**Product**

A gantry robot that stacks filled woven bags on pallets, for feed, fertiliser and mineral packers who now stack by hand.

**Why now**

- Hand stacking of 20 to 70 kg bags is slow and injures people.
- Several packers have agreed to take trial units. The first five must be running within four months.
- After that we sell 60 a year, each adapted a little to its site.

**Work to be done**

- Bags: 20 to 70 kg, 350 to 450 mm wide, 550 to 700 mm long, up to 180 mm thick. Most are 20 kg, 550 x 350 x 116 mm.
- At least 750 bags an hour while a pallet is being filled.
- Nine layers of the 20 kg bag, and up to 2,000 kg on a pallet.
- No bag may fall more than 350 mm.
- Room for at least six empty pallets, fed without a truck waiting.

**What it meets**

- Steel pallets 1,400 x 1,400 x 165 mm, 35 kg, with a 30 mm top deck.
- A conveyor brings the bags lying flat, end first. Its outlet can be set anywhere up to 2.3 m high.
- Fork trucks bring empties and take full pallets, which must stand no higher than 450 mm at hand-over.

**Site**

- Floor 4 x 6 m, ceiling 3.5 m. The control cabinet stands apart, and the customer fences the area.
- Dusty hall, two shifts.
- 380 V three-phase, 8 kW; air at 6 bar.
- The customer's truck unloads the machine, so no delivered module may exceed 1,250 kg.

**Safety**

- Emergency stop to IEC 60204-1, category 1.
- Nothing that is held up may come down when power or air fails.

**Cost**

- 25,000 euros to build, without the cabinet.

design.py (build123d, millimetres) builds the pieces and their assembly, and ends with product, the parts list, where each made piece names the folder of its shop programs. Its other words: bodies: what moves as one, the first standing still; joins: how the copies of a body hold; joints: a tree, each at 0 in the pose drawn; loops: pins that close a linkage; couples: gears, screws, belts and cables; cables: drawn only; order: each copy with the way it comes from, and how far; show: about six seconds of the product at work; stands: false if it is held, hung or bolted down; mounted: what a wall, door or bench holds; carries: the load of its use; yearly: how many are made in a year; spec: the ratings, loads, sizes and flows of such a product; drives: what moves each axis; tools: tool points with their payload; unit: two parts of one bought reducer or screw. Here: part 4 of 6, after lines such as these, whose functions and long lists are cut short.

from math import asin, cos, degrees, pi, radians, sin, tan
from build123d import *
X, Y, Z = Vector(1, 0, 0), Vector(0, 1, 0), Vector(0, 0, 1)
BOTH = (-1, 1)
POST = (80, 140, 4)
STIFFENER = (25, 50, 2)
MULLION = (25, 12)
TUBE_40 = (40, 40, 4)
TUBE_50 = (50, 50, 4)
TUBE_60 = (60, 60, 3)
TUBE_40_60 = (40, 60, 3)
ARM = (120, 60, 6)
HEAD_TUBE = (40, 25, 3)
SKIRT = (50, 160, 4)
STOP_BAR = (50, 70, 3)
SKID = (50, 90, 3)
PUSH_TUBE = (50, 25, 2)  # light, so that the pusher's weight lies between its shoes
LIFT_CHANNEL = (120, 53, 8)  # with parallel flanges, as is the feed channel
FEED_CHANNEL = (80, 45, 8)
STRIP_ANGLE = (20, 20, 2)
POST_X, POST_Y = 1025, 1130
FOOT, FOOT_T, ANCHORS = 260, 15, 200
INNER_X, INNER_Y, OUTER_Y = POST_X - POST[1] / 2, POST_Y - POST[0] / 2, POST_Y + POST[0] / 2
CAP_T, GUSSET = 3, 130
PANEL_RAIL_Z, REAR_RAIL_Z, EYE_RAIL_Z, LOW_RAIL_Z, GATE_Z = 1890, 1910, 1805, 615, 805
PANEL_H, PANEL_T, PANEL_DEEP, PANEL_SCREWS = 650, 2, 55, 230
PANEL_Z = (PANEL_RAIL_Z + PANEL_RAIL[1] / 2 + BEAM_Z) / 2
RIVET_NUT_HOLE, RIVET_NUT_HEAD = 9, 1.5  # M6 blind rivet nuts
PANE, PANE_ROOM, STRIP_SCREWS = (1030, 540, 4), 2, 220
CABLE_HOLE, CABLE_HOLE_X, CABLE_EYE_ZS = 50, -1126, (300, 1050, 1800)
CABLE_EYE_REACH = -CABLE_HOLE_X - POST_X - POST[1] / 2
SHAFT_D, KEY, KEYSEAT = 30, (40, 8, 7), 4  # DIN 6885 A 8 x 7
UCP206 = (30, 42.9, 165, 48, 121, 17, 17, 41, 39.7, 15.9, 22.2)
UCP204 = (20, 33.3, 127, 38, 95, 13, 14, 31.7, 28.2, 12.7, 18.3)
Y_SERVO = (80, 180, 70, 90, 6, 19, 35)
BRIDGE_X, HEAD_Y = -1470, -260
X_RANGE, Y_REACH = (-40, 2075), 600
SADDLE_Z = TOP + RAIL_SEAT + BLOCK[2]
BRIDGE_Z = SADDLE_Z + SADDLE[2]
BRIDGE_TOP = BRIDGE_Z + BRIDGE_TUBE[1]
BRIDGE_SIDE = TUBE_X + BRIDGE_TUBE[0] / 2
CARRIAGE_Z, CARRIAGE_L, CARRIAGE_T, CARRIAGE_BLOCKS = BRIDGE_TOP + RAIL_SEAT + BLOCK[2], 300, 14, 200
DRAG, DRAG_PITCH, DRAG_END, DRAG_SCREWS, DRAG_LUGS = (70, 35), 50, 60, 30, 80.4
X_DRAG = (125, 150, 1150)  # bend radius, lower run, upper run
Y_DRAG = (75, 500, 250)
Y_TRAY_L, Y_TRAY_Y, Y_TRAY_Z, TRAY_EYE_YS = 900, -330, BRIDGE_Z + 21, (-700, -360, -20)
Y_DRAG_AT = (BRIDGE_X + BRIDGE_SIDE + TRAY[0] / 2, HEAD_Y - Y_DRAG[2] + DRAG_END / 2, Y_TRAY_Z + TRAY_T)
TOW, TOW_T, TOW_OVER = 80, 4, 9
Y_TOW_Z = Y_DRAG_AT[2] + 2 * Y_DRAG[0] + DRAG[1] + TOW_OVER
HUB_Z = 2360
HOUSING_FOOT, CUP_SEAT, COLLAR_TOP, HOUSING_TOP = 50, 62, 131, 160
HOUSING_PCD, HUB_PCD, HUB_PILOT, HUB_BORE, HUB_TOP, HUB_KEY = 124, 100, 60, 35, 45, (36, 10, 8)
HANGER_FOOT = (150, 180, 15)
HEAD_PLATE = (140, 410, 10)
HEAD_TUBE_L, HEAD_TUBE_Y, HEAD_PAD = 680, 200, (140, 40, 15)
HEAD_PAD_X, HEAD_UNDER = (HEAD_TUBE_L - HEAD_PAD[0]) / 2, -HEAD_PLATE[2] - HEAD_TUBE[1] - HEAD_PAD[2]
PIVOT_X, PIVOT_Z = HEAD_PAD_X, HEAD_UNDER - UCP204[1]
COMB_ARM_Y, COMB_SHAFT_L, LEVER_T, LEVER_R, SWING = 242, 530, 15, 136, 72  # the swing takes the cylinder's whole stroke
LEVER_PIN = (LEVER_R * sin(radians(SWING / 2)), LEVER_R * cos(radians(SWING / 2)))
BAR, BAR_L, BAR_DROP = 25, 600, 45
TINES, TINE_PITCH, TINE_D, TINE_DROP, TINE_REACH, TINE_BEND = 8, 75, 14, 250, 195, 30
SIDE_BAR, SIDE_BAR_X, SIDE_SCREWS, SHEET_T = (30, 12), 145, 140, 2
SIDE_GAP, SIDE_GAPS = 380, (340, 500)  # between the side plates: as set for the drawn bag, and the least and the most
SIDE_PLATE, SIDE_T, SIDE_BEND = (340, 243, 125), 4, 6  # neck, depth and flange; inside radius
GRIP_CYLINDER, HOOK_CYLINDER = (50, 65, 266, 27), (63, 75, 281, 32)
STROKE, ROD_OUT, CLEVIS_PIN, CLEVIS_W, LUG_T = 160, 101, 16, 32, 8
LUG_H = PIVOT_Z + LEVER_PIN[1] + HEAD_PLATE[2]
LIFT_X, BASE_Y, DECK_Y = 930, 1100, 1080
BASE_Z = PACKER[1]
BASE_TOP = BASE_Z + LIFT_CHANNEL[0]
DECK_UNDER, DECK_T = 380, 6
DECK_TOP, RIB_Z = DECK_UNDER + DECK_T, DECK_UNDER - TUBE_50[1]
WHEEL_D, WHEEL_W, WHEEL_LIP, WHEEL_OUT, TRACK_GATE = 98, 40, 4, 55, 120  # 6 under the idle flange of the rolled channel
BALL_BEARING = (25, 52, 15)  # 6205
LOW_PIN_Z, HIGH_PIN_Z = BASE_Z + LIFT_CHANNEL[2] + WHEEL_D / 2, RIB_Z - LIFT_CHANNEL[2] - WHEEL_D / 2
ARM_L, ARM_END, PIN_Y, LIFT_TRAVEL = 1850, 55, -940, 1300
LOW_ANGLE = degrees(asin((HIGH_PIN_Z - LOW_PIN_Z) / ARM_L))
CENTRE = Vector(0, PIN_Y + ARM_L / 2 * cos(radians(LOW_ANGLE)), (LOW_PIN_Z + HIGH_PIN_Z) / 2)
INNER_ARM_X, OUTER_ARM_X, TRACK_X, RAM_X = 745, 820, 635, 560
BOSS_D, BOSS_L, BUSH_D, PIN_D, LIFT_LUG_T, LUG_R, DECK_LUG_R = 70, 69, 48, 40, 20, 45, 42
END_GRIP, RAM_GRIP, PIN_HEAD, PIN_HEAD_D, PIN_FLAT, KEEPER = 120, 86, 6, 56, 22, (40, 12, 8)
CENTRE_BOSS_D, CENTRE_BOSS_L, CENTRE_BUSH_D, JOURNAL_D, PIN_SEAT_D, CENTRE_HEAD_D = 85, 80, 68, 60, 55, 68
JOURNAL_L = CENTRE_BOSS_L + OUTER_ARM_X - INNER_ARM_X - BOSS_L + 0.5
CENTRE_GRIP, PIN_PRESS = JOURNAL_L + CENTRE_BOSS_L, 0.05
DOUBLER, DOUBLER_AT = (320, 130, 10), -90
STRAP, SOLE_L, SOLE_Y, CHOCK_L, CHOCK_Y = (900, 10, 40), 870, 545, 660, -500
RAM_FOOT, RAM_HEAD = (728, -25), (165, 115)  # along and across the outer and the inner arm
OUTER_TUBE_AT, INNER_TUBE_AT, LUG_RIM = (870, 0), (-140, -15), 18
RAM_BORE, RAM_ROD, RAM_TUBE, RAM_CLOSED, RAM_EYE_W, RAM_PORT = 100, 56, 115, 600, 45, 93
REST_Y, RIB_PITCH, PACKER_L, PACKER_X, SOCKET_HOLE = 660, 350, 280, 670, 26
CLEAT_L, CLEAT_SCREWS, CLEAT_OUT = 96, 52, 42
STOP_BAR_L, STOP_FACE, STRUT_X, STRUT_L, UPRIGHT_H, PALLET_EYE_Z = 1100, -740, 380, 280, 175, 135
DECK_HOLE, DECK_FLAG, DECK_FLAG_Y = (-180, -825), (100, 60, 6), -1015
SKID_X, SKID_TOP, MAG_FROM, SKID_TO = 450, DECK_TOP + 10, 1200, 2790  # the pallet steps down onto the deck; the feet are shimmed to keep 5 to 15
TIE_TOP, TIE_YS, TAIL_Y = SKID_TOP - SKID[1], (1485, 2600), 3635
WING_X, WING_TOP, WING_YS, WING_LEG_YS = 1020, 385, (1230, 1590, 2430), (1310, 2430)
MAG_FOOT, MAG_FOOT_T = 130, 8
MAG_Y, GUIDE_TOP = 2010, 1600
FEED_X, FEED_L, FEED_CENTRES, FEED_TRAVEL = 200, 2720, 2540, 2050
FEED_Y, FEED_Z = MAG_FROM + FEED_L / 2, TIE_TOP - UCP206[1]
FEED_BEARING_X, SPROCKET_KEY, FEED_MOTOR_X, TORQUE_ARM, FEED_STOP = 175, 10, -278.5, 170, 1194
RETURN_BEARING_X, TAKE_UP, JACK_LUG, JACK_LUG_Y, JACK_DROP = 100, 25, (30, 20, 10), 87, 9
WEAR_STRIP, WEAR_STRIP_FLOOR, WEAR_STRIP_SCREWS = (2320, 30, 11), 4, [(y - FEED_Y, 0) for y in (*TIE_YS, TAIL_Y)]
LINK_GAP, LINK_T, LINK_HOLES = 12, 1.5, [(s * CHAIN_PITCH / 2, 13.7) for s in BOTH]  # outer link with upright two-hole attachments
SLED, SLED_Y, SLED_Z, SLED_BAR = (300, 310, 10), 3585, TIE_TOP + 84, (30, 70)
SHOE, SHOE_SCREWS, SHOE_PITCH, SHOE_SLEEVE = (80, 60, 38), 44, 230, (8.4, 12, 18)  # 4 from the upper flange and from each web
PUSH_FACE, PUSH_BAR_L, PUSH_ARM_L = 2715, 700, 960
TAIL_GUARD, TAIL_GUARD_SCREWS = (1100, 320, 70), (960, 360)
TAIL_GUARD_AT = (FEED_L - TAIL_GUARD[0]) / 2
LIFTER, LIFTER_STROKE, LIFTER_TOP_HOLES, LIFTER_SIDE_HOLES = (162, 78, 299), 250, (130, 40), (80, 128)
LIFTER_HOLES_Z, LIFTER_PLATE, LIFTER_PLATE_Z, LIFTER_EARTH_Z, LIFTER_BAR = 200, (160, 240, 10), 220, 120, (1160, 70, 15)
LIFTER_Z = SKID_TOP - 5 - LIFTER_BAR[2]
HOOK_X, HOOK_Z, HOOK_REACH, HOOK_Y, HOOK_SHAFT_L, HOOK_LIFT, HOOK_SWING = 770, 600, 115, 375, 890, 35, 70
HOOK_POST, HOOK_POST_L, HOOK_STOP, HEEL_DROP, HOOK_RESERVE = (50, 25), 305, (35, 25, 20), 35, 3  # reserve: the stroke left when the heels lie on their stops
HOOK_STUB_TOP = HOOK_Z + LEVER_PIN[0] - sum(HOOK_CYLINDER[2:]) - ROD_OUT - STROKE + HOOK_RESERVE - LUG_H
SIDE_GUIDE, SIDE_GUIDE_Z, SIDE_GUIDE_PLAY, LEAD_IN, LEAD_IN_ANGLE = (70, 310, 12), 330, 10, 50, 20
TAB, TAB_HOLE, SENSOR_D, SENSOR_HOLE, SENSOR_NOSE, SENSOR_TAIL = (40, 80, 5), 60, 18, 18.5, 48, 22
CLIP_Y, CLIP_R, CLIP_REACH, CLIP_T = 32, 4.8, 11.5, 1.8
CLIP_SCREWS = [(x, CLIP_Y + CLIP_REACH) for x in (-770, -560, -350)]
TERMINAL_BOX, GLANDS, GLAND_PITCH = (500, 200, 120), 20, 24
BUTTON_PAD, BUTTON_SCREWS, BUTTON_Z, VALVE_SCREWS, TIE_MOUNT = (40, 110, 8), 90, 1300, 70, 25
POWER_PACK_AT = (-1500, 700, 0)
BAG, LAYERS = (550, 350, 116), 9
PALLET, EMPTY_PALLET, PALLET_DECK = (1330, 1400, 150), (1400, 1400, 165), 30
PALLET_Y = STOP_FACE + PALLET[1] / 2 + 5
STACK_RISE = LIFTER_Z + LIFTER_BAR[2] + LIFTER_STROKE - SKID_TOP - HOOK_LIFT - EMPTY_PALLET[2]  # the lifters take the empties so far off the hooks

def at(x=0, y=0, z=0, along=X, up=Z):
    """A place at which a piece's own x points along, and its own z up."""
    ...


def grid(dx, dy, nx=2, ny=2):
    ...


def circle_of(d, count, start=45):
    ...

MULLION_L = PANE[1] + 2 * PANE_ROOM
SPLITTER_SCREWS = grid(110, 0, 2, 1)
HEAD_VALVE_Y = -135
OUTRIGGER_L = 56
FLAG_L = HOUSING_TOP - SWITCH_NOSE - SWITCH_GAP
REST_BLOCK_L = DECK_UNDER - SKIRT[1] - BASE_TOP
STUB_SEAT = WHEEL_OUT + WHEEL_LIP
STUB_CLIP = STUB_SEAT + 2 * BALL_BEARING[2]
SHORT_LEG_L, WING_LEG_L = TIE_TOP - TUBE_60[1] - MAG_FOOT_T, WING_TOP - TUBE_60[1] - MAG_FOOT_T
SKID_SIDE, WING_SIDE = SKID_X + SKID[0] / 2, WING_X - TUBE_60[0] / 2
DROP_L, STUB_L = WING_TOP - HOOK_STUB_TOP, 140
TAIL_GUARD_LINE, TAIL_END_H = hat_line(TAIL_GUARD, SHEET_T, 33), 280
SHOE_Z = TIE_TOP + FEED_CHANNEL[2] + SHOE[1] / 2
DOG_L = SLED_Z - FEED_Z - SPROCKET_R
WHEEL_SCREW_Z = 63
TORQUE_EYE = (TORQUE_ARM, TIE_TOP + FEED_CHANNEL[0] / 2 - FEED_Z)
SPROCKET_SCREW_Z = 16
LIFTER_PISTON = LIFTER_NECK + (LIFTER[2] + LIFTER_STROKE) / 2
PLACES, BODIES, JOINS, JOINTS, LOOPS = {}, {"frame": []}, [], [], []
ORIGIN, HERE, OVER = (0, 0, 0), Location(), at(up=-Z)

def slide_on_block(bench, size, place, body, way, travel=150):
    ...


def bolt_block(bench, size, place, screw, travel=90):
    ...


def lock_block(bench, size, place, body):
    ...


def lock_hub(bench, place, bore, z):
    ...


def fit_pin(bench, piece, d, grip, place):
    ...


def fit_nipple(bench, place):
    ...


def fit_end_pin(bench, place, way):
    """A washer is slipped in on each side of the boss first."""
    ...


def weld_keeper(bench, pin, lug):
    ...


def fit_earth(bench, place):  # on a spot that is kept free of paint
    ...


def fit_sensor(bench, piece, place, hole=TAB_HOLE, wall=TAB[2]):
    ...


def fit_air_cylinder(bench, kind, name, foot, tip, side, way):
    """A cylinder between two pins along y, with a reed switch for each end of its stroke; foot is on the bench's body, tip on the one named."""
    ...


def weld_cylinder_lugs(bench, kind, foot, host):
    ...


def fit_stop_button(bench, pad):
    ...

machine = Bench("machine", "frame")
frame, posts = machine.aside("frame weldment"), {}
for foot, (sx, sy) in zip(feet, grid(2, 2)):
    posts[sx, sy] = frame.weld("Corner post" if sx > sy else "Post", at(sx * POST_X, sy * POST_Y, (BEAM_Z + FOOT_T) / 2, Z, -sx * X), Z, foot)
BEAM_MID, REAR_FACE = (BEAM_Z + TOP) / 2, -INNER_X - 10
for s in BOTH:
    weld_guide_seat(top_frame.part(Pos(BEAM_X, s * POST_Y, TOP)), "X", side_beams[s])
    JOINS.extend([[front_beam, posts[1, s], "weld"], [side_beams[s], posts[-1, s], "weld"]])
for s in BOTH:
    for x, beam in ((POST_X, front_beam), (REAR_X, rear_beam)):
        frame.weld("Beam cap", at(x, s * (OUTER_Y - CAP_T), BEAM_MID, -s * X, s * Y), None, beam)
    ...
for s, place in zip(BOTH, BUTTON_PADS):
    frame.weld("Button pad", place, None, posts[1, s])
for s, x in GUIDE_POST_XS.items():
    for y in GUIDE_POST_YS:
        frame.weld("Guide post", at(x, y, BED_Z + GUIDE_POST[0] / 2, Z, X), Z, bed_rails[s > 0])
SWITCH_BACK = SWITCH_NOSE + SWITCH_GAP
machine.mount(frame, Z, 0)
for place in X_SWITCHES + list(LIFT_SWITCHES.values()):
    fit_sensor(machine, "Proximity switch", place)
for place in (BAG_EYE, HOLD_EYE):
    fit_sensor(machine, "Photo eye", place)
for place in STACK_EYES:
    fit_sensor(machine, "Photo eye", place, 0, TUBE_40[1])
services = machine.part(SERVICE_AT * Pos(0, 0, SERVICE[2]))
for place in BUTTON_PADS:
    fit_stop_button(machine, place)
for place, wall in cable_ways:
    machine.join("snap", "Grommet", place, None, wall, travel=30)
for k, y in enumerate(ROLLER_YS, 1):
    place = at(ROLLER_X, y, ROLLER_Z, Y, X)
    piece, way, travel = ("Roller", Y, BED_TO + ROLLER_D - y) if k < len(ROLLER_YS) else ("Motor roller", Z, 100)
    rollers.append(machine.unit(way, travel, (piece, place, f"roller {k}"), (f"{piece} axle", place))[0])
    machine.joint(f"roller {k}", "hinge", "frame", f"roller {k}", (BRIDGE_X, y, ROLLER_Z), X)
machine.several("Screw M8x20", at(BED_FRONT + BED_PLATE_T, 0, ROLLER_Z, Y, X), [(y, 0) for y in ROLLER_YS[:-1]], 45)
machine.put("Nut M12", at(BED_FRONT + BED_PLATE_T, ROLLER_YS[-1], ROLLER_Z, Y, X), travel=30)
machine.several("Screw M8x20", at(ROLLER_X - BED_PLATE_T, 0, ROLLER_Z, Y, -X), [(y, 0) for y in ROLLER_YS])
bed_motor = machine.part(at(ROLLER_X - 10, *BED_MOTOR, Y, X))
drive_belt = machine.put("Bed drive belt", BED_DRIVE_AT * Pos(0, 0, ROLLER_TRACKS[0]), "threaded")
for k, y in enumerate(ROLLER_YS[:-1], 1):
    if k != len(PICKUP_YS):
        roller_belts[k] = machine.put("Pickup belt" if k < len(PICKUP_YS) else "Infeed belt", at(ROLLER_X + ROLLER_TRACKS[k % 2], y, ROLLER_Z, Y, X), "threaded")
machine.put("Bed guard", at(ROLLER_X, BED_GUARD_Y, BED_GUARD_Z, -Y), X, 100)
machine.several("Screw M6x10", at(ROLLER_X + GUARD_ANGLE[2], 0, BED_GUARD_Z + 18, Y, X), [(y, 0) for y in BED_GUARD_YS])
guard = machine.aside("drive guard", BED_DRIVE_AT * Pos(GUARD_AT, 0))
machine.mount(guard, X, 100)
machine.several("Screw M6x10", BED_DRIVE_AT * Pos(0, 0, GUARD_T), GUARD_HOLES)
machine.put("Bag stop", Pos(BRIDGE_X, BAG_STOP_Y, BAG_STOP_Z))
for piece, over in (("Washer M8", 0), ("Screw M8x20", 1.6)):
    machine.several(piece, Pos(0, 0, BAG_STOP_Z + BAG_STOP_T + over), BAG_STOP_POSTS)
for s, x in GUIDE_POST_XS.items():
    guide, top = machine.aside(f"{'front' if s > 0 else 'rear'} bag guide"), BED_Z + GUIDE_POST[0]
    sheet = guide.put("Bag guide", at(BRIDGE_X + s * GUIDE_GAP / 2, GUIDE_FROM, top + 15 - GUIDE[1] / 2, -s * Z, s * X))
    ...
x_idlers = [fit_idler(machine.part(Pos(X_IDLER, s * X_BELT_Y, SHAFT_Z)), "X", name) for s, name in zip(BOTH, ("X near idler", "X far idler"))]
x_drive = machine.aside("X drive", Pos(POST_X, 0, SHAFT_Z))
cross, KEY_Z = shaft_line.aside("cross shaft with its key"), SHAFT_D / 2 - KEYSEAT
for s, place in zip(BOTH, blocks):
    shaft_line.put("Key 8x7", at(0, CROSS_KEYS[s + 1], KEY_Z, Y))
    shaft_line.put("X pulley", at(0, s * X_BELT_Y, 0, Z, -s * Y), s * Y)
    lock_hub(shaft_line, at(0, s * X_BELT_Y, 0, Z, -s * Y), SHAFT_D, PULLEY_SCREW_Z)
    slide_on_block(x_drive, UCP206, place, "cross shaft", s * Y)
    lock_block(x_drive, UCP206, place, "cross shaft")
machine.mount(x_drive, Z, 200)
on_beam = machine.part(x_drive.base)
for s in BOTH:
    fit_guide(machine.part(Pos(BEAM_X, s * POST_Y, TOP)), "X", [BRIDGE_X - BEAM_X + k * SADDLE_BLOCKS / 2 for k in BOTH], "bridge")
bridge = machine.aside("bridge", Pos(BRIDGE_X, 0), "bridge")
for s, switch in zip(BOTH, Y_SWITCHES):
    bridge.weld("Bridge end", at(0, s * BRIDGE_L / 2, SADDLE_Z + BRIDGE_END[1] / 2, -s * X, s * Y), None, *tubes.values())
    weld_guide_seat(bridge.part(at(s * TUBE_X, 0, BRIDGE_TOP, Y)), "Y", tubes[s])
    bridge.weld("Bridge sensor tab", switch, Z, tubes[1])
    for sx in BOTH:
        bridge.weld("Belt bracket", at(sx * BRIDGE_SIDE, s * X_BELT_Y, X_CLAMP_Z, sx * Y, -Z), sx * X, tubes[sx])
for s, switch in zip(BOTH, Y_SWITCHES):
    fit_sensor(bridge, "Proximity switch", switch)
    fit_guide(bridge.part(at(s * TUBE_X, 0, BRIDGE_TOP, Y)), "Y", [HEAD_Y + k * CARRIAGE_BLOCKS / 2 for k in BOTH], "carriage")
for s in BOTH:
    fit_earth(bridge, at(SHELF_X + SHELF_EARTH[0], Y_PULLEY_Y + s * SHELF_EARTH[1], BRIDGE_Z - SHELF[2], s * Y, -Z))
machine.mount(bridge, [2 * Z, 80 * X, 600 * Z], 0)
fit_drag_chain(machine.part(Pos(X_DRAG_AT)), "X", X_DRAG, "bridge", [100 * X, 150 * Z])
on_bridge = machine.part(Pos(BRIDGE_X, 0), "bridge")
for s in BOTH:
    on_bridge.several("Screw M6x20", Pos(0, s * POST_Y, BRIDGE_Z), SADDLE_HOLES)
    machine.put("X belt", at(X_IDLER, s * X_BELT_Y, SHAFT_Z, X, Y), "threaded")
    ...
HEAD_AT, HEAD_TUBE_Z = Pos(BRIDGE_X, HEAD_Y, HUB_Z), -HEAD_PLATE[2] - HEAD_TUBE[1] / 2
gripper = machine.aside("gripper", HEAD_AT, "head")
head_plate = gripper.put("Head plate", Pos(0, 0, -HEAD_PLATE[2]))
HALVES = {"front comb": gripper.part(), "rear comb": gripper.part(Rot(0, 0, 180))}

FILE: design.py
GRIP_TIP = (PIVOT_X + LEVER_PIN[0], COMB_ARM_Y, PIVOT_Z + LEVER_PIN[1])
GRIP_FOOT = (GRIP_TIP[0] - sum(GRIP_CYLINDER[2:]) - ROD_OUT - STROKE, *GRIP_TIP[1:])
head_tubes = [half.weld("Head tube", Pos(0, HEAD_TUBE_Y, HEAD_TUBE_Z), -Z, head_plate) for half in HALVES.values()]
SIDE_PLATE_Z = -HEAD_PLATE[2] - HEAD_TUBE[1] - SIDE_BAR[1]
for half, tube in zip(HALVES.values(), head_tubes):
    half.weld("Side bar", at(SIDE_BAR_X, 0, SIDE_PLATE_Z + SIDE_BAR[1] / 2, Y), -Z, *head_tubes)
    for s in BOTH:
        half.weld("Head pad", at(s * HEAD_PAD_X, HEAD_TUBE_Y, HEAD_UNDER + HEAD_PAD[2] / 2, s * X), -Z, tube)
    weld_cylinder_lugs(half, "Grip", GRIP_FOOT, half.weld("Outrigger", at(GRIP_FOOT[0], HEAD_TUBE_Y + (HEAD_TUBE[0] + OUTRIGGER_L) / 2, HEAD_TUBE_Z, Y), Y, tube))
gripper.weld("Home flag", at(0, HANGER_FOOT[1] / 2 + TAB_HOLE, FLAG_L / 2, Z, X), Z, head_plate)
air_cylinders = {}
for name, half in HALVES.items():
    blocks = [Pos(PIVOT_X, s * HEAD_TUBE_Y, HEAD_UNDER) * OVER for s in BOTH]
    for place in blocks:
        slide_on_block(half, UCP204, place, name, -Z)
        bolt_block(half, UCP204, place, "Screw M10x30")
    comb = half.aside(name, Pos(PIVOT_X, 0, PIVOT_Z), name)
    bar = comb.put("Tine bar", at(0, 0, -BAR_DROP - BAR / 2, Y))
    for piece, s in (("Comb arm", -1), ("Comb lever", 1)):
        comb.weld(piece, at(0, s * COMB_ARM_Y + LEVER_T / 2, 0, X, -Y), Z, bar)
    comb.unit(-Z, 50, *[("Tine", Pos(*p)) for p in grid(0, TINE_PITCH, 1, TINES)])
    comb.several("Screw M6x16", at(BAR / 2, 0, -BAR_DROP - BAR / 2, Y, X), grid(TINE_PITCH, 0, TINES, 1))
    half.mount(comb, X, 300)
    pivot = half.part(Pos(PIVOT_X, 0, PIVOT_Z), name)
    pivot.put("Comb shaft", at(up=Y), travel=COMB_SHAFT_L + 50)
    pivot.several("Set screw M6x12", at(-22, 0, 0, Y, -X), grid(2 * COMB_ARM_Y, 0, 2, 1))
    for place in blocks:
        lock_block(half, UCP204, place, name)
    half.put("Side plate", at(SIDE_GAP / 2 + SIDE_T, 0, SIDE_PLATE_Z, -Y, -Z), Y, 600)
    for piece, under in (("Washer M8", 0), ("Screw M8x16", 1.6)):
        half.several(piece, Pos(SIDE_BAR_X, 0, SIDE_PLATE_Z - SIDE_T - under) * OVER, grid(0, SIDE_SCREWS, 1, 3))
    pivot.joint(name, "hinge", "head", name, ORIGIN, -Y, (0, SWING))
for name, half in HALVES.items():
    air_cylinders[name] = fit_air_cylinder(half, "Grip", name, GRIP_FOOT, GRIP_TIP, Z, Z)
gripper.put("Grip valve", at(0, HEAD_VALVE_Y, 0, Y))
gripper.several("Screw M6x10", Pos(0, HEAD_VALVE_Y, 4), grid(VALVE_SCREWS, 0, 2, 1))
machine.mount(gripper, [-20 * Z, 900 * X], 0)
machine.part(HEAD_AT, "head").several("Screw M10x25", Pos(0, 0, -HEAD_PLATE[2]) * OVER, circle_of(HUB_PCD, 6, 30), 150)
OFF_THE_BED = {"X": 950}
machine.joint("X", "slide", "frame", "bridge", (BRIDGE_X, 0, SADDLE_Z), X, X_RANGE)
machine.joint("Y", "slide", "bridge", "carriage", (BRIDGE_X, HEAD_Y, CARRIAGE_Z), Y, (-Y_REACH - HEAD_Y, Y_REACH - HEAD_Y), after=OFF_THE_BED)
machine.joint("C", "hinge", "carriage", "head", (BRIDGE_X, HEAD_Y, HUB_Z + COLLAR_TOP), Z, (-90, 180), after=OFF_THE_BED)

# The scissor lift: base, two arm frames, rams and deck
lift, BASE_MID, LIFT_SIDE = machine.aside("lift"), (BASE_Z + BASE_TOP) / 2, LIFT_X - TUBE_50[0] / 2
SOLE_X = LIFT_X - 30
near_end = lift.put("Base end", at(0, -BASE_Y, BASE_MID, X, -Y))
far_set = lift.aside("lift's far end")
far_end, packers, soles = far_set.put("Base end", at(0, BASE_Y, BASE_MID, X, Y)), [], []
BASE_PINS = {s: at(s * (INNER_ARM_X - END_GRIP / 2), PIN_Y, LOW_PIN_Z, Y, -s * X) for s in BOTH}
DECK_PINS = {s: at(s * (OUTER_ARM_X + END_GRIP / 2), PIN_Y, HIGH_PIN_Z, Y, s * X) for s in BOTH}
CENTRE_PINS = {s: at(s * (INNER_ARM_X + BOSS_L / 2 + JOURNAL_L), CENTRE.Y, CENTRE.Z, Z, s * X) for s in BOTH}
NEAR_PACKERS = {-1: at(-765, -BASE_Y - 60, BASE_Z / 2, Y), 1: at(PACKER_X, 10 - BASE_Y, BASE_Z / 2, -X)}


def fork(s, x, z):
    """The places of the inner and the outer lug of an arm's end."""
    return [at(s * (x + k * (END_GRIP - LIFT_LUG_T) / 2) - LIFT_LUG_T / 2, PIN_Y, z, Y, X) for k in BOTH]


for s in BOTH:
    packers.append(lift.weld("Packer", NEAR_PACKERS[s], -Y, near_end, travel=200))
    packers.append(far_set.weld("Packer", at(s * PACKER_X, BASE_Y - 20, BASE_Z / 2, Y), -Z, far_end))  # its anchor stands clear of the channel
    lugs = [lift.weld("Base lug", place, Z, near_end) for place in fork(s, INNER_ARM_X, LOW_PIN_Z)]
    weld_keeper(lift, BASE_PINS[s], lugs[0])
    side = lift.weld("Base side", at(s * LIFT_X, 0, BASE_MID, Y, -s * X), s * X, near_end)
    soles.append(lift.weld("Track sole", at(s * SOLE_X, SOLE_Y, BASE_Z / 2, Y), s * X, side))
    lift.join("rests", "Service chock", at(s * SOLE_X, CHOCK_Y, BASE_Z + LIFT_CHANNEL[2] + TUBE_40_60[1] / 2, Y), -s * X, side)
    lift.weld("Rest post", at(s * LIFT_SIDE, REST_Y, (BASE_TOP + RIB_Z) / 2, Z, X), Z, side)
    lift.weld("Rest block", at(s * (LIFT_SIDE - CAP_T), SKIRT[0] / 2 - DECK_Y, BASE_TOP + REST_BLOCK_L / 2, Z, X), Z, side)
    far_set.weld("Base cleat", at(s * (LIFT_X - LIFT_CHANNEL[2]), BASE_Y, BASE_MID, -s * Z, -s * X), -Y, far_end)


def ram_pin_place(s, point):
    return at(*point, s * (RAM_X - RAM_GRIP / 2), X, -s * Z)

def arm_frame(name, slope, spread, wheels_out, tube_at, lug, lug_at):
    """Two arms with their cross tube, ram lugs, bushes and wheels; x runs along the arms, z along the pins."""
    arms = lift.aside(f"{name} arms", at(*CENTRE, Vector(0, cos(radians(slope)), sin(radians(slope))), X), f"{name} arms")
    tube, bushes, stubs = arms.put(f"{name.capitalize()} cross tube", at(*tube_at, 0, Z, Y)), [], []
    side = at(up=-wheels_out * Z)
    for s in BOTH:
        way = s * Z if name == "inner" else -X
        lugs = [arms.weld(lug, Pos(*lug_at, s * (RAM_X + k * (RAM_GRIP - LIFT_LUG_T) / 2) - LIFT_LUG_T / 2), way, tube, travel=220) for k in BOTH]
        weld_keeper(arms, ram_pin_place(s, lug_at), lugs[0])
        one, away = arms.aside(f"{name} arm {'front' if s > 0 else 'rear'}", Pos(0, 0, s * spread)), at(up=s * wheels_out * Z)
        arm = seat = one.put("Scissor arm", side)
        bushes.append(("Arm bush", one.weld("Arm boss", Pos(-ARM_L / 2, 0), Z, arm), Pos(-ARM_L / 2, 0, s * spread), s))
        boss = one.weld(f"{name.capitalize()} centre boss", away * Pos(0, 0, -BOSS_L / 2), None, arm)
        if name == "inner":
            for k in BOTH:
                one.weld("Arm strap", Pos(0, k * (ARM[0] + STRAP[1]) / 2), k * Y, arm)
            seat = one.weld("Arm doubler", away * Pos(DOUBLER_AT, 0, ARM[1] / 2), None, arm, boss)
        else:
            bushes.append(("Centre bush", boss, Pos(0, 0, s * (spread + (CENTRE_BOSS_L - BOSS_L) / 2)), s))
        stub = Pos(ARM_L / 2, 0) * away
        stubs.append((one.weld("Wheel stub", stub, None, arm), Pos(0, 0, s * spread) * stub, one.name + " wheel"))
        arms.mount(one, s * Z, 150)
        JOINS.append([seat, tube, "weld"])
    for piece, boss, place, s in bushes:
        arms.join("press", piece, place, s * Z, boss)
    rear_wall = Pos(0, 0, -spread) * side * Pos(0, 0, ARM[1] / 2)
    arms.unit(-wheels_out * Z, 30, *[("Cable clip", rear_wall * at(x, y, 0, Y)) for x, y in CLIP_SCREWS])
    arms.several("Screw M5x8", rear_wall * Pos(0, 0, CLIP_T), CLIP_SCREWS)
    for stub, place, body in stubs:
        wheel = arms.aside(body, place, body)
        tyre = wheel.put("Lift wheel", Pos(0, 0, WHEEL_OUT))
        for z in (STUB_SEAT, STUB_SEAT + BALL_BEARING[2]):
            outer, _ = wheel.unit(Z, 60, ("Wheel bearing outer ring", Pos(0, 0, z)), ("Wheel bearing inner ring", Pos(0, 0, z), arms.body))
            JOINS.append([outer, tyre, "press"])
        wheel.put("Circlip 52", Pos(0, 0, STUB_CLIP + 0.05))
        arms.mount(wheel, Plane(place).z_dir, 100)
        arms.put("Circlip 25", place * Pos(0, 0, STUB_CLIP + 0.05))
        wheel.joint(body, "hinge", arms.body, body, (0, 0, WHEEL_OUT + WHEEL_W / 2), Z)
    return arms


scissors = lift.aside("scissors", body="inner arms")
outer = arm_frame("outer", -LOW_ANGLE, OUTER_ARM_X, 1, OUTER_TUBE_AT, "Ram foot lug", RAM_FOOT)
inner = arm_frame("inner", LOW_ANGLE, INNER_ARM_X, -1, INNER_TUBE_AT, "Ram head lug", RAM_HEAD)
for arms in (outer, inner):
    scissors.mount(arms, Z, 400)
for s, place in CENTRE_PINS.items():
    scissors.put("Centre washer", place * Pos(0, 0, -JOURNAL_L), Z, 130)
    scissors.join("press", "Centre pin", place, None, f"Inner centre boss-{1 + (s > 0)}", travel=CENTRE_GRIP + 20)
    scissors.put(f"Circlip {PIN_SEAT_D}", place * Pos(0, 0, -CENTRE_GRIP - 0.55) * OVER, travel=12)
lift.mount(scissors, Y, 2200)
lift.mount(far_set, Y, 250)
RAM_ENDS, rams = {}, []
for s, name in zip(BOTH, ("rear ram", "front ram")):
    lift.several("Screw M8x16", at(s * LIFT_X, BASE_Y - CLEAT_OUT, BASE_MID, Z, s * X), grid(CLEAT_SCREWS, 0, 2, 1))
    fit_end_pin(lift, BASE_PINS[s], Z)
    fit_nipple(lift.part(body="inner arms"), CENTRE_PINS[s])
    foot, tip = Vector(outer.point(*RAM_FOOT, s * RAM_X)), Vector(inner.point(*RAM_HEAD, s * RAM_X))
    along = (tip - foot).normalized()
    RAM_ENDS[name] = at(*foot, along, -s * X)
    rams.append(lift.unit(Z, 400, ("Ram barrel", RAM_ENDS[name], f"{name} barrel"), ("Ram rod", at(*tip, along, -s * X), f"{name} rod")))
    for arms, point in ((outer, RAM_FOOT), (inner, RAM_HEAD)):
        fit_pin(lift.part(arms.base, arms.body), "Ram pin", PIN_D, RAM_GRIP, ram_pin_place(s, point))
    drawn = round((tip - foot).length - RAM_CLOSED, 1)
    lift.joint(f"{name} barrel", "hinge", "outer arms", f"{name} barrel", foot, X)
    lift.joint(f"{name} rod", "slide", f"{name} barrel", f"{name} rod", tip, along, (-drawn, 300 - drawn))
    lift.loop(f"{name} rod", "inner arms", tip, X)

deck, RIB_MID = lift.aside("deck", body="deck"), (RIB_Z + DECK_UNDER) / 2
deck_plate = deck.put("Deck plate", Pos(0, 0, DECK_UNDER))
skirts = [deck.weld("Skirt", Pos(0, s * (DECK_Y - SKIRT[0] / 2), DECK_UNDER - SKIRT[1] / 2), -Z, deck_plate) for s in BOTH]
deck_tubes = [deck.weld("Deck tube", at(s * x, 0, RIB_MID, Y), -Z, deck_plate, *skirts, travel=180) for x in (TRACK_X + TUBE_50[0] / 2, LIFT_SIDE) for s in BOTH]
for x, y in grid(0, RIB_PITCH, 1, 5):
    deck.weld("Deck rib", Pos(x, y, RIB_MID), -Z, deck_plate, *deck_tubes[:2], travel=180)
for s, tube, edge_tube in zip(BOTH, deck_tubes, deck_tubes[2:]):
    lugs = [deck.weld("Deck lug", place, -Z, skirts[0], deck_plate, *[edge_tube] * k) for k, place in enumerate(fork(s, OUTER_ARM_X, HIGH_PIN_Z))]
    weld_keeper(deck, DECK_PINS[s], lugs[1])
    deck.weld("Deck track", at(s * TRACK_X, -TRACK_GATE / 2, RIB_Z - LIFT_CHANNEL[0] / 2, Y, s * X), -Z, tube, skirts[0])
    for sy, skirt in zip(BOTH, skirts):
        deck.weld("Skirt cap", at(s * (LIFT_X - CAP_T), sy * (DECK_Y - SKIRT[0] / 2), DECK_UNDER - SKIRT[1] / 2, s * Y, s * X), None, skirt)
STOP_BACK, STOP_MID = STOP_FACE - STOP_BAR[0], (STOP_FACE - STOP_BAR[0] / 2, DECK_TOP + STOP_BAR[1] / 2)
pallet_stop = deck.weld("Pallet stop", Pos(0, *STOP_MID), Z, deck_plate)
for s in BOTH:
    deck.weld("Stop cap", at(s * STOP_BAR_L / 2, *STOP_MID, s * Y, s * X), None, pallet_stop)
    deck.weld("Stop strut", at(s * STRUT_X, STOP_BACK - STRUT_L / 2, DECK_TOP, Y), Z, deck_plate, pallet_stop)
deck.weld("Switch upright", at(0, STOP_BACK, DECK_TOP + UPRIGHT_H / 2, Z, -Y), Z, deck_plate, pallet_stop)
deck.weld("Deck flag", at(8 - LIFT_X, DECK_FLAG_Y, DECK_TOP + DECK_FLAG[0] / 2, Z, X), Z, deck_plate)
PALLET_SWITCH = at(0, STOP_BACK, DECK_TOP + PALLET_EYE_Z, X, -Y)
fit_sensor(deck, "Photo eye", PALLET_SWITCH, 0)
deck.join("snap", "Grommet", Pos(*DECK_HOLE, DECK_TOP), None, deck_plate, travel=30)
lift.mount(deck, [-62 * Y, 300 * Z], 0)
for place in DECK_PINS.values():
    fit_end_pin(lift.part(body="deck"), place, [90 * Y, -400 * Z])
fit_earth(lift, at(-LIFT_X, 0, BASE_MID, -Z, -X))
machine.mount(lift, [20 * Z, -2700 * Y], 0)
TIE_MOUNTS = [at(-INNER_X, -1112, 450, Z, X), *[Pos(x, -POST_Y, BASE_TOP) for x in (-870, -590)]]
for place, host in zip(TIE_MOUNTS, (posts[-1, -1], near_end, near_end)):
    machine.join("glue", "Tie mount", place, None, host, travel=10)


def lift_angle(rise):
    """How far the arms swing for the deck to rise so many millimetres."""
    return round(degrees(asin((HIGH_PIN_Z - LOW_PIN_Z + rise) / ARM_L)) - LOW_ANGLE, 2)


lift.joint("lift", "hinge", "frame", "inner arms", (INNER_ARM_X, PIN_Y, LOW_PIN_Z), X, (0, lift_angle(LIFT_TRAVEL)))
lift.joint("scissor", "hinge", "inner arms", "outer arms", (INNER_ARM_X, CENTRE.Y, CENTRE.Z), X)
lift.joint("deck", "hinge", "outer arms", "deck", (OUTER_ARM_X, PIN_Y, HIGH_PIN_Z), X)
outer.loop("frame", "outer arm front wheel", (ARM_L / 2, 0, OUTER_ARM_X + WHEEL_OUT + WHEEL_W / 2), Z, type="slot", along=[0, 1, 0])
inner.loop("deck", "inner arm front wheel", (ARM_L / 2, 0, INNER_ARM_X - WHEEL_OUT - WHEEL_W / 2), Z, type="slot", along=[0, 1, 0])
machine.put("Power pack", Pos(POWER_PACK_AT), -X, 900)

# The pallet magazine
stand, stand_feet = machine.aside("magazine"), []
TIE_MID, WING_MID, SKID_INNER = TIE_TOP - TUBE_60[1] / 2, WING_TOP - TUBE_60[1] / 2, SKID_X - SKID[0] / 2


def weld_leg(piece, length, x, y, host):
    leg = stand.weld(piece, at(x, y, MAG_FOOT_T + length / 2, Z, X), Y, host, travel=80)
    stand_feet.append(stand.weld("Stand foot", Pos(x, y), Y, leg, travel=80))


ties = stand.unit(Z, 150, *[("Stand tie", Pos(0, y, TIE_MID)) for y in TIE_YS], ("Tail tie", Pos(0, TAIL_Y, TIE_MID)))
HOOK_SIDES = {"rear hooks": stand.part(Pos(0, MAG_Y) * Rot(0, 0, 180)), "front hooks": stand.part(Pos(0, MAG_Y))}
HOOK_BEARING_Y = WING_YS[2] - MAG_Y
SIDE_GUIDE_Y = HOOK_BEARING_Y + (TUBE_60[0] + SIDE_GUIDE[2]) / 2
HOOK_TIP, HOOK_FOOT = (HOOK_X + LEVER_PIN[1], 0, HOOK_Z + LEVER_PIN[0]), (HOOK_X + LEVER_PIN[1], 0, HOOK_STUB_TOP + LUG_H)
tracks, skids, back_guides, lifters = [], [], [], {}
for s, half in zip(BOTH, HOOK_SIDES.values()):
    tracks.append(stand.weld("Feed track", at(s * FEED_X, FEED_Y, TIE_TOP + FEED_CHANNEL[0] / 2, -s * Y, -s * X), Z, *ties))
    skids.append(stand.weld("Skid", at(s * SKID_X, (MAG_FROM + SKID_TO) / 2, SKID_TOP - SKID[1] / 2, Y), Z, *ties[:2]))
    stand.weld("Lifter plate", at(s * SKID_INNER, MAG_Y, LIFTER_PLATE_Z, -s * Y, -s * X), None, skids[-1])
    for tie, x, y in zip(ties, (SKID_X, SKID_X, FEED_X - 30), (*TIE_YS, TAIL_Y)):
        weld_leg("Short leg", SHORT_LEG_L, s * x, y, tie)
    wings = [stand.weld("Wing tube", Pos(s * (SKID_SIDE + WING_SIDE) / 2, y, WING_MID), Z, skids[-1]) for y in WING_YS]
    wing_rail = stand.weld("Wing rail", at(s * WING_X, (WING_YS[0] + WING_YS[-1]) / 2, WING_MID, Y), s * X, *wings)
    stand.weld("Wing cap", at(s * WING_X, WING_YS[-1] + TUBE_60[0] / 2, WING_MID, X, Y), None, wing_rail)
    for y in WING_LEG_YS:
        weld_leg("Wing leg", WING_LEG_L, s * WING_X, y, wing_rail)
    back_guides.append(stand.weld("Back guide", at(s * SKID_X, PUSH_FACE + TUBE_40_60[1] / 2, (SKID_TOP + GUIDE_TOP) / 2, Z, Y), Z, skids[-1]))
    for sy, wing in zip((-s, s), wings[1:]):
        x = HOOK_X + UCP206[1] + HOOK_POST[1] / 2
        post = half.weld("Hook post", at(x, sy * HOOK_BEARING_Y, WING_TOP + HOOK_POST_L / 2, Z, X), Z, wing)
        half.weld("Hook stop", at(x, sy * (HOOK_BEARING_Y - (HOOK_POST[0] + HOOK_STOP[0]) / 2), HOOK_Z - HEEL_DROP + HOOK_STOP[2] / 2, Y), -sy * Y, post)
        half.weld("Side guide", at(EMPTY_PALLET[0] / 2 + SIDE_GUIDE_PLAY, sy * SIDE_GUIDE_Y + SIDE_GUIDE[2] / 2, SIDE_GUIDE_Z, X, -Y), Z, wing)
    drop = half.weld("Cylinder drop", at(WING_X, 0, WING_TOP - TUBE_60[1] - DROP_L / 2, Z, X), X, wing_rail)
    weld_cylinder_lugs(half, "Hook", HOOK_FOOT, half.weld("Cylinder stub", Pos(WING_SIDE - STUB_L / 2, 0, HOOK_STUB_TOP - TUBE_60[1] / 2), -X, drop))
take_up = stand.part(Pos(0, FEED_Y - FEED_CENTRES / 2, TIE_TOP))
take_up_plate = take_up.weld("Take-up plate", HERE, -Z, *tracks)
for x, _ in grid(2 * RETURN_BEARING_X, 0, 2, 1):
    take_up.weld("Jack lug", at(x, JACK_LUG_Y + JACK_LUG[2] / 2, -JACK_LUG[1] / 2, X, Y), -Z, take_up_plate)
MAGAZINE_PAD = at(SKID_X, PUSH_FACE + TUBE_40_60[1], BUTTON_Z, -X, Y)
stand.weld("Button pad", MAGAZINE_PAD, None, back_guides[1])
FEED_SWITCHES = [at(SLED[0] / 2 - SLED_BAR[0] / 2, y + s * TUBE_60[0] / 2, SLED_Z - SLED_BAR[1] - SWITCH_BACK, -s * X, -Z) for s, y in zip(BOTH, (TIE_YS[0], TAIL_Y))]
MAGAZINE_EYE = at(TUBE_40_60[0] / 2 - SKID_X, PUSH_FACE + SENSOR_NOSE + 2, 900, Z, Y)
for place, host in zip(FEED_SWITCHES + [MAGAZINE_EYE], (ties[0], ties[2], back_guides[0])):
    stand.weld("Sensor tab", place, Plane(place).y_dir, host)
for piece, place in zip(("Proximity switch", "Proximity switch", "Photo eye"), FEED_SWITCHES + [MAGAZINE_EYE]):
    fit_sensor(stand, piece, place)
fit_stop_button(stand, MAGAZINE_PAD)
stand.put("Wear strip", at(0, FEED_Y, TIE_TOP, Y))
stand.several("Screw M5x8", at(0, FEED_Y, TIE_TOP + WEAR_STRIP_FLOOR, Y), WEAR_STRIP_SCREWS)
# Each lifter's switches report it down, at the height where the hooks shut under the second pallet's deck, and up
LIFTER_LEVELS = (0, LIFTER_STROKE - EMPTY_PALLET[2], LIFTER_STROKE)
for s, name in zip(BOTH, ("rear lifter", "front lifter")):
    lifter = stand.part(at(s * (SKID_INNER - LIFTER_PLATE[2] - LIFTER[1] / 2), MAG_Y, LIFTER_Z, Y), name)
    reeds = [("Lifter reed switch", at(LIFTER[0] / 2 - 2.5, 0, level - LIFTER_PISTON, -Z, -Y), "frame") for level in LIFTER_LEVELS]
    lifters[name] = lifter.unit(Z, 400, ("Stack lifter", HERE, "frame"), ("Stack lifter table", HERE), *reeds)[:2]
    back = at(s * SKID_INNER, MAG_Y, LIFTER_HOLES_Z, Y, s * X)
    stand.several("Screw M10x25", back, grid(*LIFTER_SIDE_HOLES))
    stand.put("Sensor splitter", back, travel=60)
    stand.several("Screw M6x10", back * Pos(0, 0, 4), SPLITTER_SCREWS)
    lifter.put("Lifter bar", Pos(0, 0, LIFTER_BAR[2] / 2))
    lifter.several("Sunk screw M10x30", Pos(0, 0, LIFTER_BAR[2]), grid(*LIFTER_TOP_HOLES))
    lifter.joint(name, "slide", "frame", name, ORIGIN, Z, (0, LIFTER_STROKE), after={"pallet feed": EMPTY_PALLET[1]})
fit_earth(stand, at(-SKID_INNER, MAG_Y, LIFTER_EARTH_Z, -Z, -X))

sled = stand.aside("pusher", body="pusher")
sled_plate, push_arms = sled.put("Sled plate", Pos(0, SLED_Y, SLED_Z)), []
sled.weld("Chain dog", at(-LINK_GAP / 2, SLED_Y, SLED_Z - DOG_L, Y, X), -Z, sled_plate)
links = {s: at(s * LINK_GAP / 2, SLED_Y, SLED_Z - DOG_L, s * Y, s * X) for s in BOTH}
link_plates = [sled.put("Link plate", place, travel=30) for place in links.values()]
for piece, s in (("Screw M4x20", 1), ("Nut M4", -1)):
    sled.several(piece, links[s] * Pos(0, 0, LINK_T), LINK_HOLES, 30)
for s in BOTH:
    sled.weld("Sled bar", at(s * (SLED[0] - SLED_BAR[0]) / 2, SLED_Y, SLED_Z - SLED_BAR[1] / 2, Y, X), -Z, sled_plate)
    push_arms.append(sled.weld("Push arm", at(s * 105, PUSH_FACE + PUSH_TUBE[0] + PUSH_ARM_L / 2, SLED_Z + SLED[2] + PUSH_TUBE[1] / 2, Y), Z, sled_plate))
sled.weld("Push bar", Pos(0, PUSH_FACE + PUSH_TUBE[0] / 2, SLED_Z + SLED[2] + PUSH_TUBE[1] / 2), -Y, *push_arms)
for s, y in grid(2, SHOE_PITCH):
    place = at(s * SLED[0] / 2, SLED_Y + y, SHOE_Z, Y, s * X)
    sled.put("Shoe", place)
    sled.several("Shoe sleeve", place, grid(SHOE_SCREWS, 0, 2, 1))
    sled.several("Screw M8x30", place * Pos(0, 0, SHOE_SLEEVE[2]), grid(SHOE_SCREWS, 0, 2, 1))
stand.mount(sled, Y, 1300)
sprockets = {}
for sy, name, x in zip(BOTH, ("return shaft", "feed shaft"), (RETURN_BEARING_X, FEED_BEARING_X)):
    axle = stand.aside(name, Pos(0, FEED_Y + sy * FEED_CENTRES / 2, FEED_Z), name)
    axle.put(name.capitalize(), HERE)
    blocks = [at(s * x, 0, UCP206[1], s * Y, -Z) for s in BOTH]
    axle.put("Key 8x7", Pos(SPROCKET_KEY, 0, KEY_Z))
    sprockets[name] = axle.put("Sprocket", at(along=Z, up=X), X, 350)
    lock_hub(axle, at(along=Z, up=X), SHAFT_D, SPROCKET_SCREW_Z)
    for s, place in zip(BOTH, blocks):
        slide_on_block(axle.part(body="frame"), UCP206, place, name, s * X, 250)
        lock_block(axle, UCP206, place, name)
    if name == "feed shaft":
        axle.put("Key 8x7", Pos(FEED_MOTOR_X, 0, KEY_Z))
    stand.mount(axle, -Z, 120)
    for place in blocks:
        bolt_block(stand.part(axle.base), UCP206, place, "Bolt M14x45")
        stand.part(axle.base).several("Nut M14", place * OVER * Pos(0, 0, FEED_CHANNEL[2]), grid(UCP206[4], 0, 2, 1), 25)
    axle.joint(name, "hinge", "frame", name, ORIGIN, X)
JACKS = grid(2 * RETURN_BEARING_X, 0, 2, 1)  # two jack screws push the return shaft's blocks outward before these are bolted tight
take_up.several("Nut M8", at(0, JACK_LUG_Y + JACK_LUG[2], -JACK_DROP, X, Y), JACKS, 20)
take_up.several("Bolt M8x50", at(0, UCP206[2] / 2 + 50, -JACK_DROP, X, Y), JACKS, 25)
for s in BOTH:  # the nuts stop the pusher's shoes
    place = at(s * FEED_X, FEED_Y, TIE_TOP + FEED_CHANNEL[0] / 2, Y, s * X)
    stand.several("Screw M10x20", place, grid(2 * FEED_STOP, 0, 2, 1))
    stand.several("Nut M10", place * OVER * Pos(0, 0, FEED_CHANNEL[2]), grid(2 * FEED_STOP, 0, 2, 1), 45)
FEED_MOTOR_AT = at(FEED_MOTOR_X, FEED_Y + FEED_CENTRES / 2, FEED_Z, -Y)
feed_motor = stand.part(FEED_MOTOR_AT)
feed_motor.unit(-Y, 200, ("Feed gearmotor", HERE), ("Feed gearmotor wheel", at(along=Z, up=-Y), "feed shaft"))
lock_hub(feed_motor.part(body="feed shaft"), at(along=Z, up=-Y), SHAFT_D, WHEEL_SCREW_Z)
feed_motor.put("Screw M8x35", at(TORQUE_EYE[0], 51.5, TORQUE_EYE[1], X, -Y))
feed_chain = stand.put("Feed chain", at(0, FEED_Y, FEED_Z, Y, X), "threaded")
tail_guard = stand.aside("tail guard", at(0, FEED_Y + TAIL_GUARD_AT, TIE_TOP + FEED_CHANNEL[0], Y))
tail_guard.weld("Tail guard end", at(TAIL_GUARD[0] / 2, 0, TAIL_GUARD[2] + (SHEET_T - TAIL_END_H) / 2, Y, X), None, tail_guard.put("Tail guard", HERE))
stand.mount(tail_guard, Z, 300)
stand.several("Screw M6x8", tail_guard.base * Pos(0, 0, SHEET_T), grid(*TAIL_GUARD_SCREWS))
# The controller runs the feed only when lift and lifters are down;
# it opens the hooks only when both lifters are up
stand.joint("pallet feed", "slide", "frame", "pusher", (0, SLED_Y, SHOE_Z), -Y, (0, FEED_TRAVEL))
for name, half in HOOK_SIDES.items():
    rocker = half.aside(name, Pos(HOOK_X, 0, HOOK_Z), name)
    shaft = rocker.put("Hook shaft", at(along=Y))
    rocker.weld("Hook lever", at(0, LEVER_T / 2, 0, Vector(LEVER_PIN[1], 0, LEVER_PIN[0]), -Y), Y, shaft, travel=500)
    blocks = [at(UCP206[1], s * HOOK_BEARING_Y, 0, Z, -X) for s in BOTH]
    for s in BOTH:
        rocker.weld("Hook", at(0, s * HOOK_Y + LEVER_T / 2, 0, X, -Y), s * Y, shaft, travel=200)
    for s, place in zip(BOTH, blocks):
        slide_on_block(rocker.part(body="frame"), UCP206, place, name, s * Y)
        lock_block(rocker, UCP206, place, name)
    half.mount(rocker, [-40 * X, 300 * Z], 0)
    for place in blocks:
        bolt_block(half.part(Pos(HOOK_X, 0, HOOK_Z)), UCP206, place, "Bolt M14x40", 220)
    rocker.joint(name, "hinge", "frame", name, ORIGIN, Y, (0, HOOK_SWING), after={"stack": STACK_RISE})
    air_cylinders[name] = fit_air_cylinder(half, "Hook", name, HOOK_FOOT, HOOK_TIP, -X, [48 * X, 150 * Y, 700 * Z])
machine.mount(stand, Y, 400)

# The window panels
for s, name in zip(BOTH, ("near panel", "far panel")):
    panel = machine.aside(name, at(0, s * OUTER_Y, PANEL_Z, Z, -s * Y))
    sheet, mid, bay = panel.put("Panel", HERE), PANEL_T + MULLION[0] / 2, PANE[0] / 2 + PANE_ROOM
    stiffeners = [panel.weld("Panel stiffener", at(k * (MULLION_L + STIFFENER[1]) / 2, 0, mid, Y, X), Z, sheet) for k in BOTH]
    for k in BOTH:
        panel.weld("Mullion", at(0, k * (bay + MULLION[1] / 2), mid, k * X, -k * Y), Z, *stiffeners)
    panel.put("Window gasket", at(0, 0, PANEL_T, Y))
    panel.put("Window", at(0, 0, PANEL_T, Y))
    for k in BOTH:
        panel.put("Window strip", at(0, k * bay, PANEL_T + PANE[2], k * X, -k * Y), Z)
        panel.several("Screw M5x8", at(0, k * (bay - STRIP_ANGLE[2]), mid + 3, X, -k * Y), grid(STRIP_SCREWS, 0, 3, 1))
    seats = {k: at(k * INNER_X, s * POST_Y, PANEL_Z, Z, -k * X) for k in BOTH}
    for k, seat in seats.items():
        JOINS.extend([rivet, posts[k, s], "crimp"] for rivet in machine.several("Rivet nut", seat, grid(PANEL_SCREWS, 0, 3, 1)))
    machine.mount(panel, s * Y, 200)
    for seat in seats.values():
        for piece, over in (("Washer M6", 0), ("Screw M6x25", 1.6)):
            machine.several(piece, seat * Pos(0, 0, RIVET_NUT_HEAD + PANEL_T + over), grid(PANEL_SCREWS, 0, 3, 1))

# The work: a loaded pallet, the empty ones, and a bag in the gripper
machine.put("Empty pallet", Pos(0, MAG_Y, SKID_TOP), [-FEED_TRAVEL * Y, 2000 * X], body="pusher")
load = machine.aside("loaded pallet", Pos(0, PALLET_Y, DECK_TOP), "deck")
below = [(load.put("Pallet", HERE), Vector())]
JOINS.append([below[0][0], deck_plate, "rests"])
PATTERN = [at(x, y, 0, Y) for x, y in grid(BAG[1] + 5, BAG[0] + BAG[1] + 4, 4, 2)] + [Pos(x, y) for x, y in grid(2 * (2 * BAG[1] - BAG[0] / 2), 0, 2, 1)]
for layer in range(LAYERS):
    places = [Pos(0, 0, PALLET[2] + layer * BAG[2]) * Rot(0, 0, 90 * layer) * place for place in PATTERN]
    bags = list(zip(load.unit(Z, 200, *[("Bag", place) for place in places]), (place.position for place in places)))
    JOINS.extend([bag, under, "rests"] for bag, p in bags for under, q in below if layer == 0 or max(abs(p.X - q.X), abs(p.Y - q.Y)) < 300)
    below = bags
machine.mount(load, X, 1900)
# The others lie loose on the four hooks until the lifters take them off
empties = machine.aside("stack of empties", Pos(0, MAG_Y, SKID_TOP + HOOK_LIFT), "empties")
under = []
for k in range(1, 7):
    under = [empties.join("rests", "Empty pallet", Pos(0, 0, k * EMPTY_PALLET[2]), Z, *under)]
machine.mount(empties, [220 * Z, 1900 * X], 0)  # a fork truck brings them in from the side and sets them on the raised lifters, with the hooks open
empties.joint("stack", "slide", "frame", "empties", (0, 0, EMPTY_PALLET[2]), Z, (0, STACK_RISE), loose=True)
BAG_Z, STACK_TOP = HUB_Z + PIVOT_Z - TINE_DROP + TINE_D / 2, DECK_TOP + PALLET[2] + LAYERS * BAG[2]
machine.put("Bag", at(BRIDGE_X, HEAD_Y, BAG_Z, Y), Y, 1800, "bag")
machine.joint("bag drop", "slide", "head", "bag", (BRIDGE_X, HEAD_Y, BAG_Z), -Z, (0, 450), loose=True, after={**OFF_THE_BED, "front comb": SWING, "rear comb": SWING})

# ---------------------------------------------------------------- cables and hoses

CABLES = []
# Fixed runs are tied to posts and rails every 300; the ties are not drawn
POWER, SIGNAL, AIR, EARTH = "black rubber", "dark grey plastic", "#e8a030 plastic", "#9cb82a plastic"


def lay(d, finish, *route):
    """A cable through corner points, each rounded to 3.3 diameters; a body's name carries the points that follow it."""
    body, corners, through = "frame", [], []
    for item in route:
        if isinstance(item, str):
            body = item
        else:
            corners.append((body, Vector(item)))
    ways = [(b - a).normalized() for (_, a), (_, b) in zip(corners, corners[1:])]
    for (body, point), before, after in zip(corners, ways[:1] + ways, ways + ways[-1:]):
        back = 3.3 * d * tan(radians(before.get_angle(after)) / 2)
        for spot, way in ((point - back * before, before), (point + back * after, after)):
            if not through or (spot - Vector(through[-1][1])).dot(way) > 1:
                through.append([body, [round(v, 1) for v in spot], [round(v, 3) for v in way]])
    CABLES.append({"d": d, "finish": finish, "through": through})


def plug(piece, k, point, way, lead):
    """The last two points of a cable that enters the k-th copy of a piece against way."""
    return [(PLACES[piece][k] * Pos(Vector(point) + reach * way)).position for reach in (lead, 0)]


def servo_plug(axis, size, lead, side=0):
    return plug(f"{axis} servo", 0, (size[0] / 2 + 7, side, 0.7 * size[1] + 30), Z, lead)


def sensor_plug(place, lead=25, hole=TAB_HOLE):
    return [(place * Pos(0, hole, SENSOR_TAIL + reach)).position for reach in (lead, 0)]

def gland(k, z):
    """From the terminals through the k-th gland, up or down to the height z."""
    x, y, _ = (PLACES["Terminal box"][0] * Pos(GLAND_PITCH * ((GLANDS - 1) / 2 - k), 0, 40)).position
    return [(x, y, LOW_RAIL_Z + (25 if z > LOW_RAIL_Z else -25)), (x, y, z)]


def chain_run(axis, size, lane, body):
    """From the anchor round the bend of a drag chain, in one of five lanes."""
    r, y, mid = size[0], 11 * (lane - 2), DRAG[1] / 2 + size[0]
    bend = [(x, y, mid + z) for x, z in circle_of(2 * r / cos(radians(22.5)), 8, -67.5)[:4]]
    first, *rest = [(PLACES[f"{axis} drag chain"][0] * Pos(*p)).position for p in [(-size[1] - 40, y, mid - r), *bend]]
    return [first, body, *rest]


BUNDLE, FAR_LEVEL = circle_of(26, 6, 15), 800


def near_climb(k):
    """The k-th of seven places in the bundle that runs along the floor and up behind the near post into the side beam."""
    a, b = [*BUNDLE[:4], (0, 0), *BUNDLE[4:]][k]
    return [(CABLE_HOLE_X + a, -450, 38 + b), (CABLE_HOLE_X + a, b - POST_Y, 38 + b), (CABLE_HOLE_X + a, b - POST_Y, BEAM_MID + b)]


def to_bridge(lane):
    """On through tray and X chain to the bridge's front face."""
    climb, run = near_climb(lane), chain_run("X", X_DRAG, lane, "bridge")
    (x, _, z), y, down = climb[-1], run[0].Y, BRIDGE_X + BRIDGE_SIDE + 17 + 12 * lane
    return [*climb, (x, y, z), (x + 200, y, run[0].Z), *run, (down, y, run[-1].Z), (down, y, BRIDGE_Z + 3), (down, y + 60, BRIDGE_Z + 14)]


def under_tray(k):
    """The k-th of six places in the bundle that runs through the eyes under the bridge's tray."""
    a, b = BUNDLE[k]
    return [(Y_DRAG_AT[0] - a, y, Y_TRAY_Z - CABLE_EYE_REACH + b) for y in (TRAY_EYE_YS[0] - 30, TRAY_EYE_YS[-1] + 40)]


def to_carriage(lane):
    """Under the bridge's tray, back into the Y chain and out over the carriage."""
    run = chain_run("Y", Y_DRAG, lane, "carriage")
    x, end = run[0].X, Y_TRAY_Y + Y_TRAY_L / 2
    return [(x, -830, Y_TRAY_Z - 7), *under_tray(lane), (x, end, run[0].Z - 70), (x, end + 60, run[0].Z - 70), (x, end + 60, run[0].Z), *run,
        (x, CARRIAGE_DROP + 12 * lane, CARRIAGE_CABLE_Z)]


def to_head(lane):
    # Down beside the hanger and round the bearing housing; the loose coil that gives the head its 270 degrees is drawn as half a turn
    x, y, z = BRIDGE_X - 40, CARRIAGE_DROP + 12 * lane, HUB_Z + 110 + 11 * lane
    return [*to_carriage(lane), (x, y, CARRIAGE_CABLE_Z), (x, y, z), (x, HEAD_Y + 110, z), (BRIDGE_X + 120, HEAD_Y + 110, z), "head",
        (BRIDGE_X + 120, HEAD_Y + HEAD_VALVE_Y - 50 * (lane - 1), HUB_Z + 80)]


def far_climb(k, z):
    """From an upper gland round the far post, and up its outer face."""
    start, x, y = gland(k + 1, FAR_LEVEL + 7 * k), -POST_X - 55 + 8 * k, OUTER_Y + 5
    back, level = -POST_X - POST[1] / 2 - 10, start[1][2]
    return [*start, (back, start[1][1] + 150, level), (back, y + 5, level), (x, y + 5, level), (x, y, z)]


def floor_run(lane, y, end):
    """Along the floor behind the far post, across at y, and up to the two points of a plug."""
    x, (to_x, to_y, _) = -POST_X - FOOT / 2 - 6 - 8.5 * lane, end[0]
    return [(x, 850, 7), (x, y, 7), (to_x, y, 7), (to_x, to_y, 7), *end]


def socket(k, z):
    return plug("Sensor splitter", 0, (18 * (k - 2), 0, 36), Z, z - BRIDGE_Z - 36)


CARRIAGE_DROP, CARRIAGE_CABLE_Z, OVER_TUBE = HEAD_Y + CARRIAGE_L / 2 + 25, Y_TOW_Z - TOW_OVER - DRAG[1] / 2, BRIDGE_TOP + 30
REED_LEAD = (-14, 4.5, 0)
BRIDGE_FACE, RAIL_BACK = BRIDGE_X + BRIDGE_SIDE, REAR_FACE - TUBE_40[1] - 7

# Gantry
end = servo_plug("Y", Y_SERVO, 50)
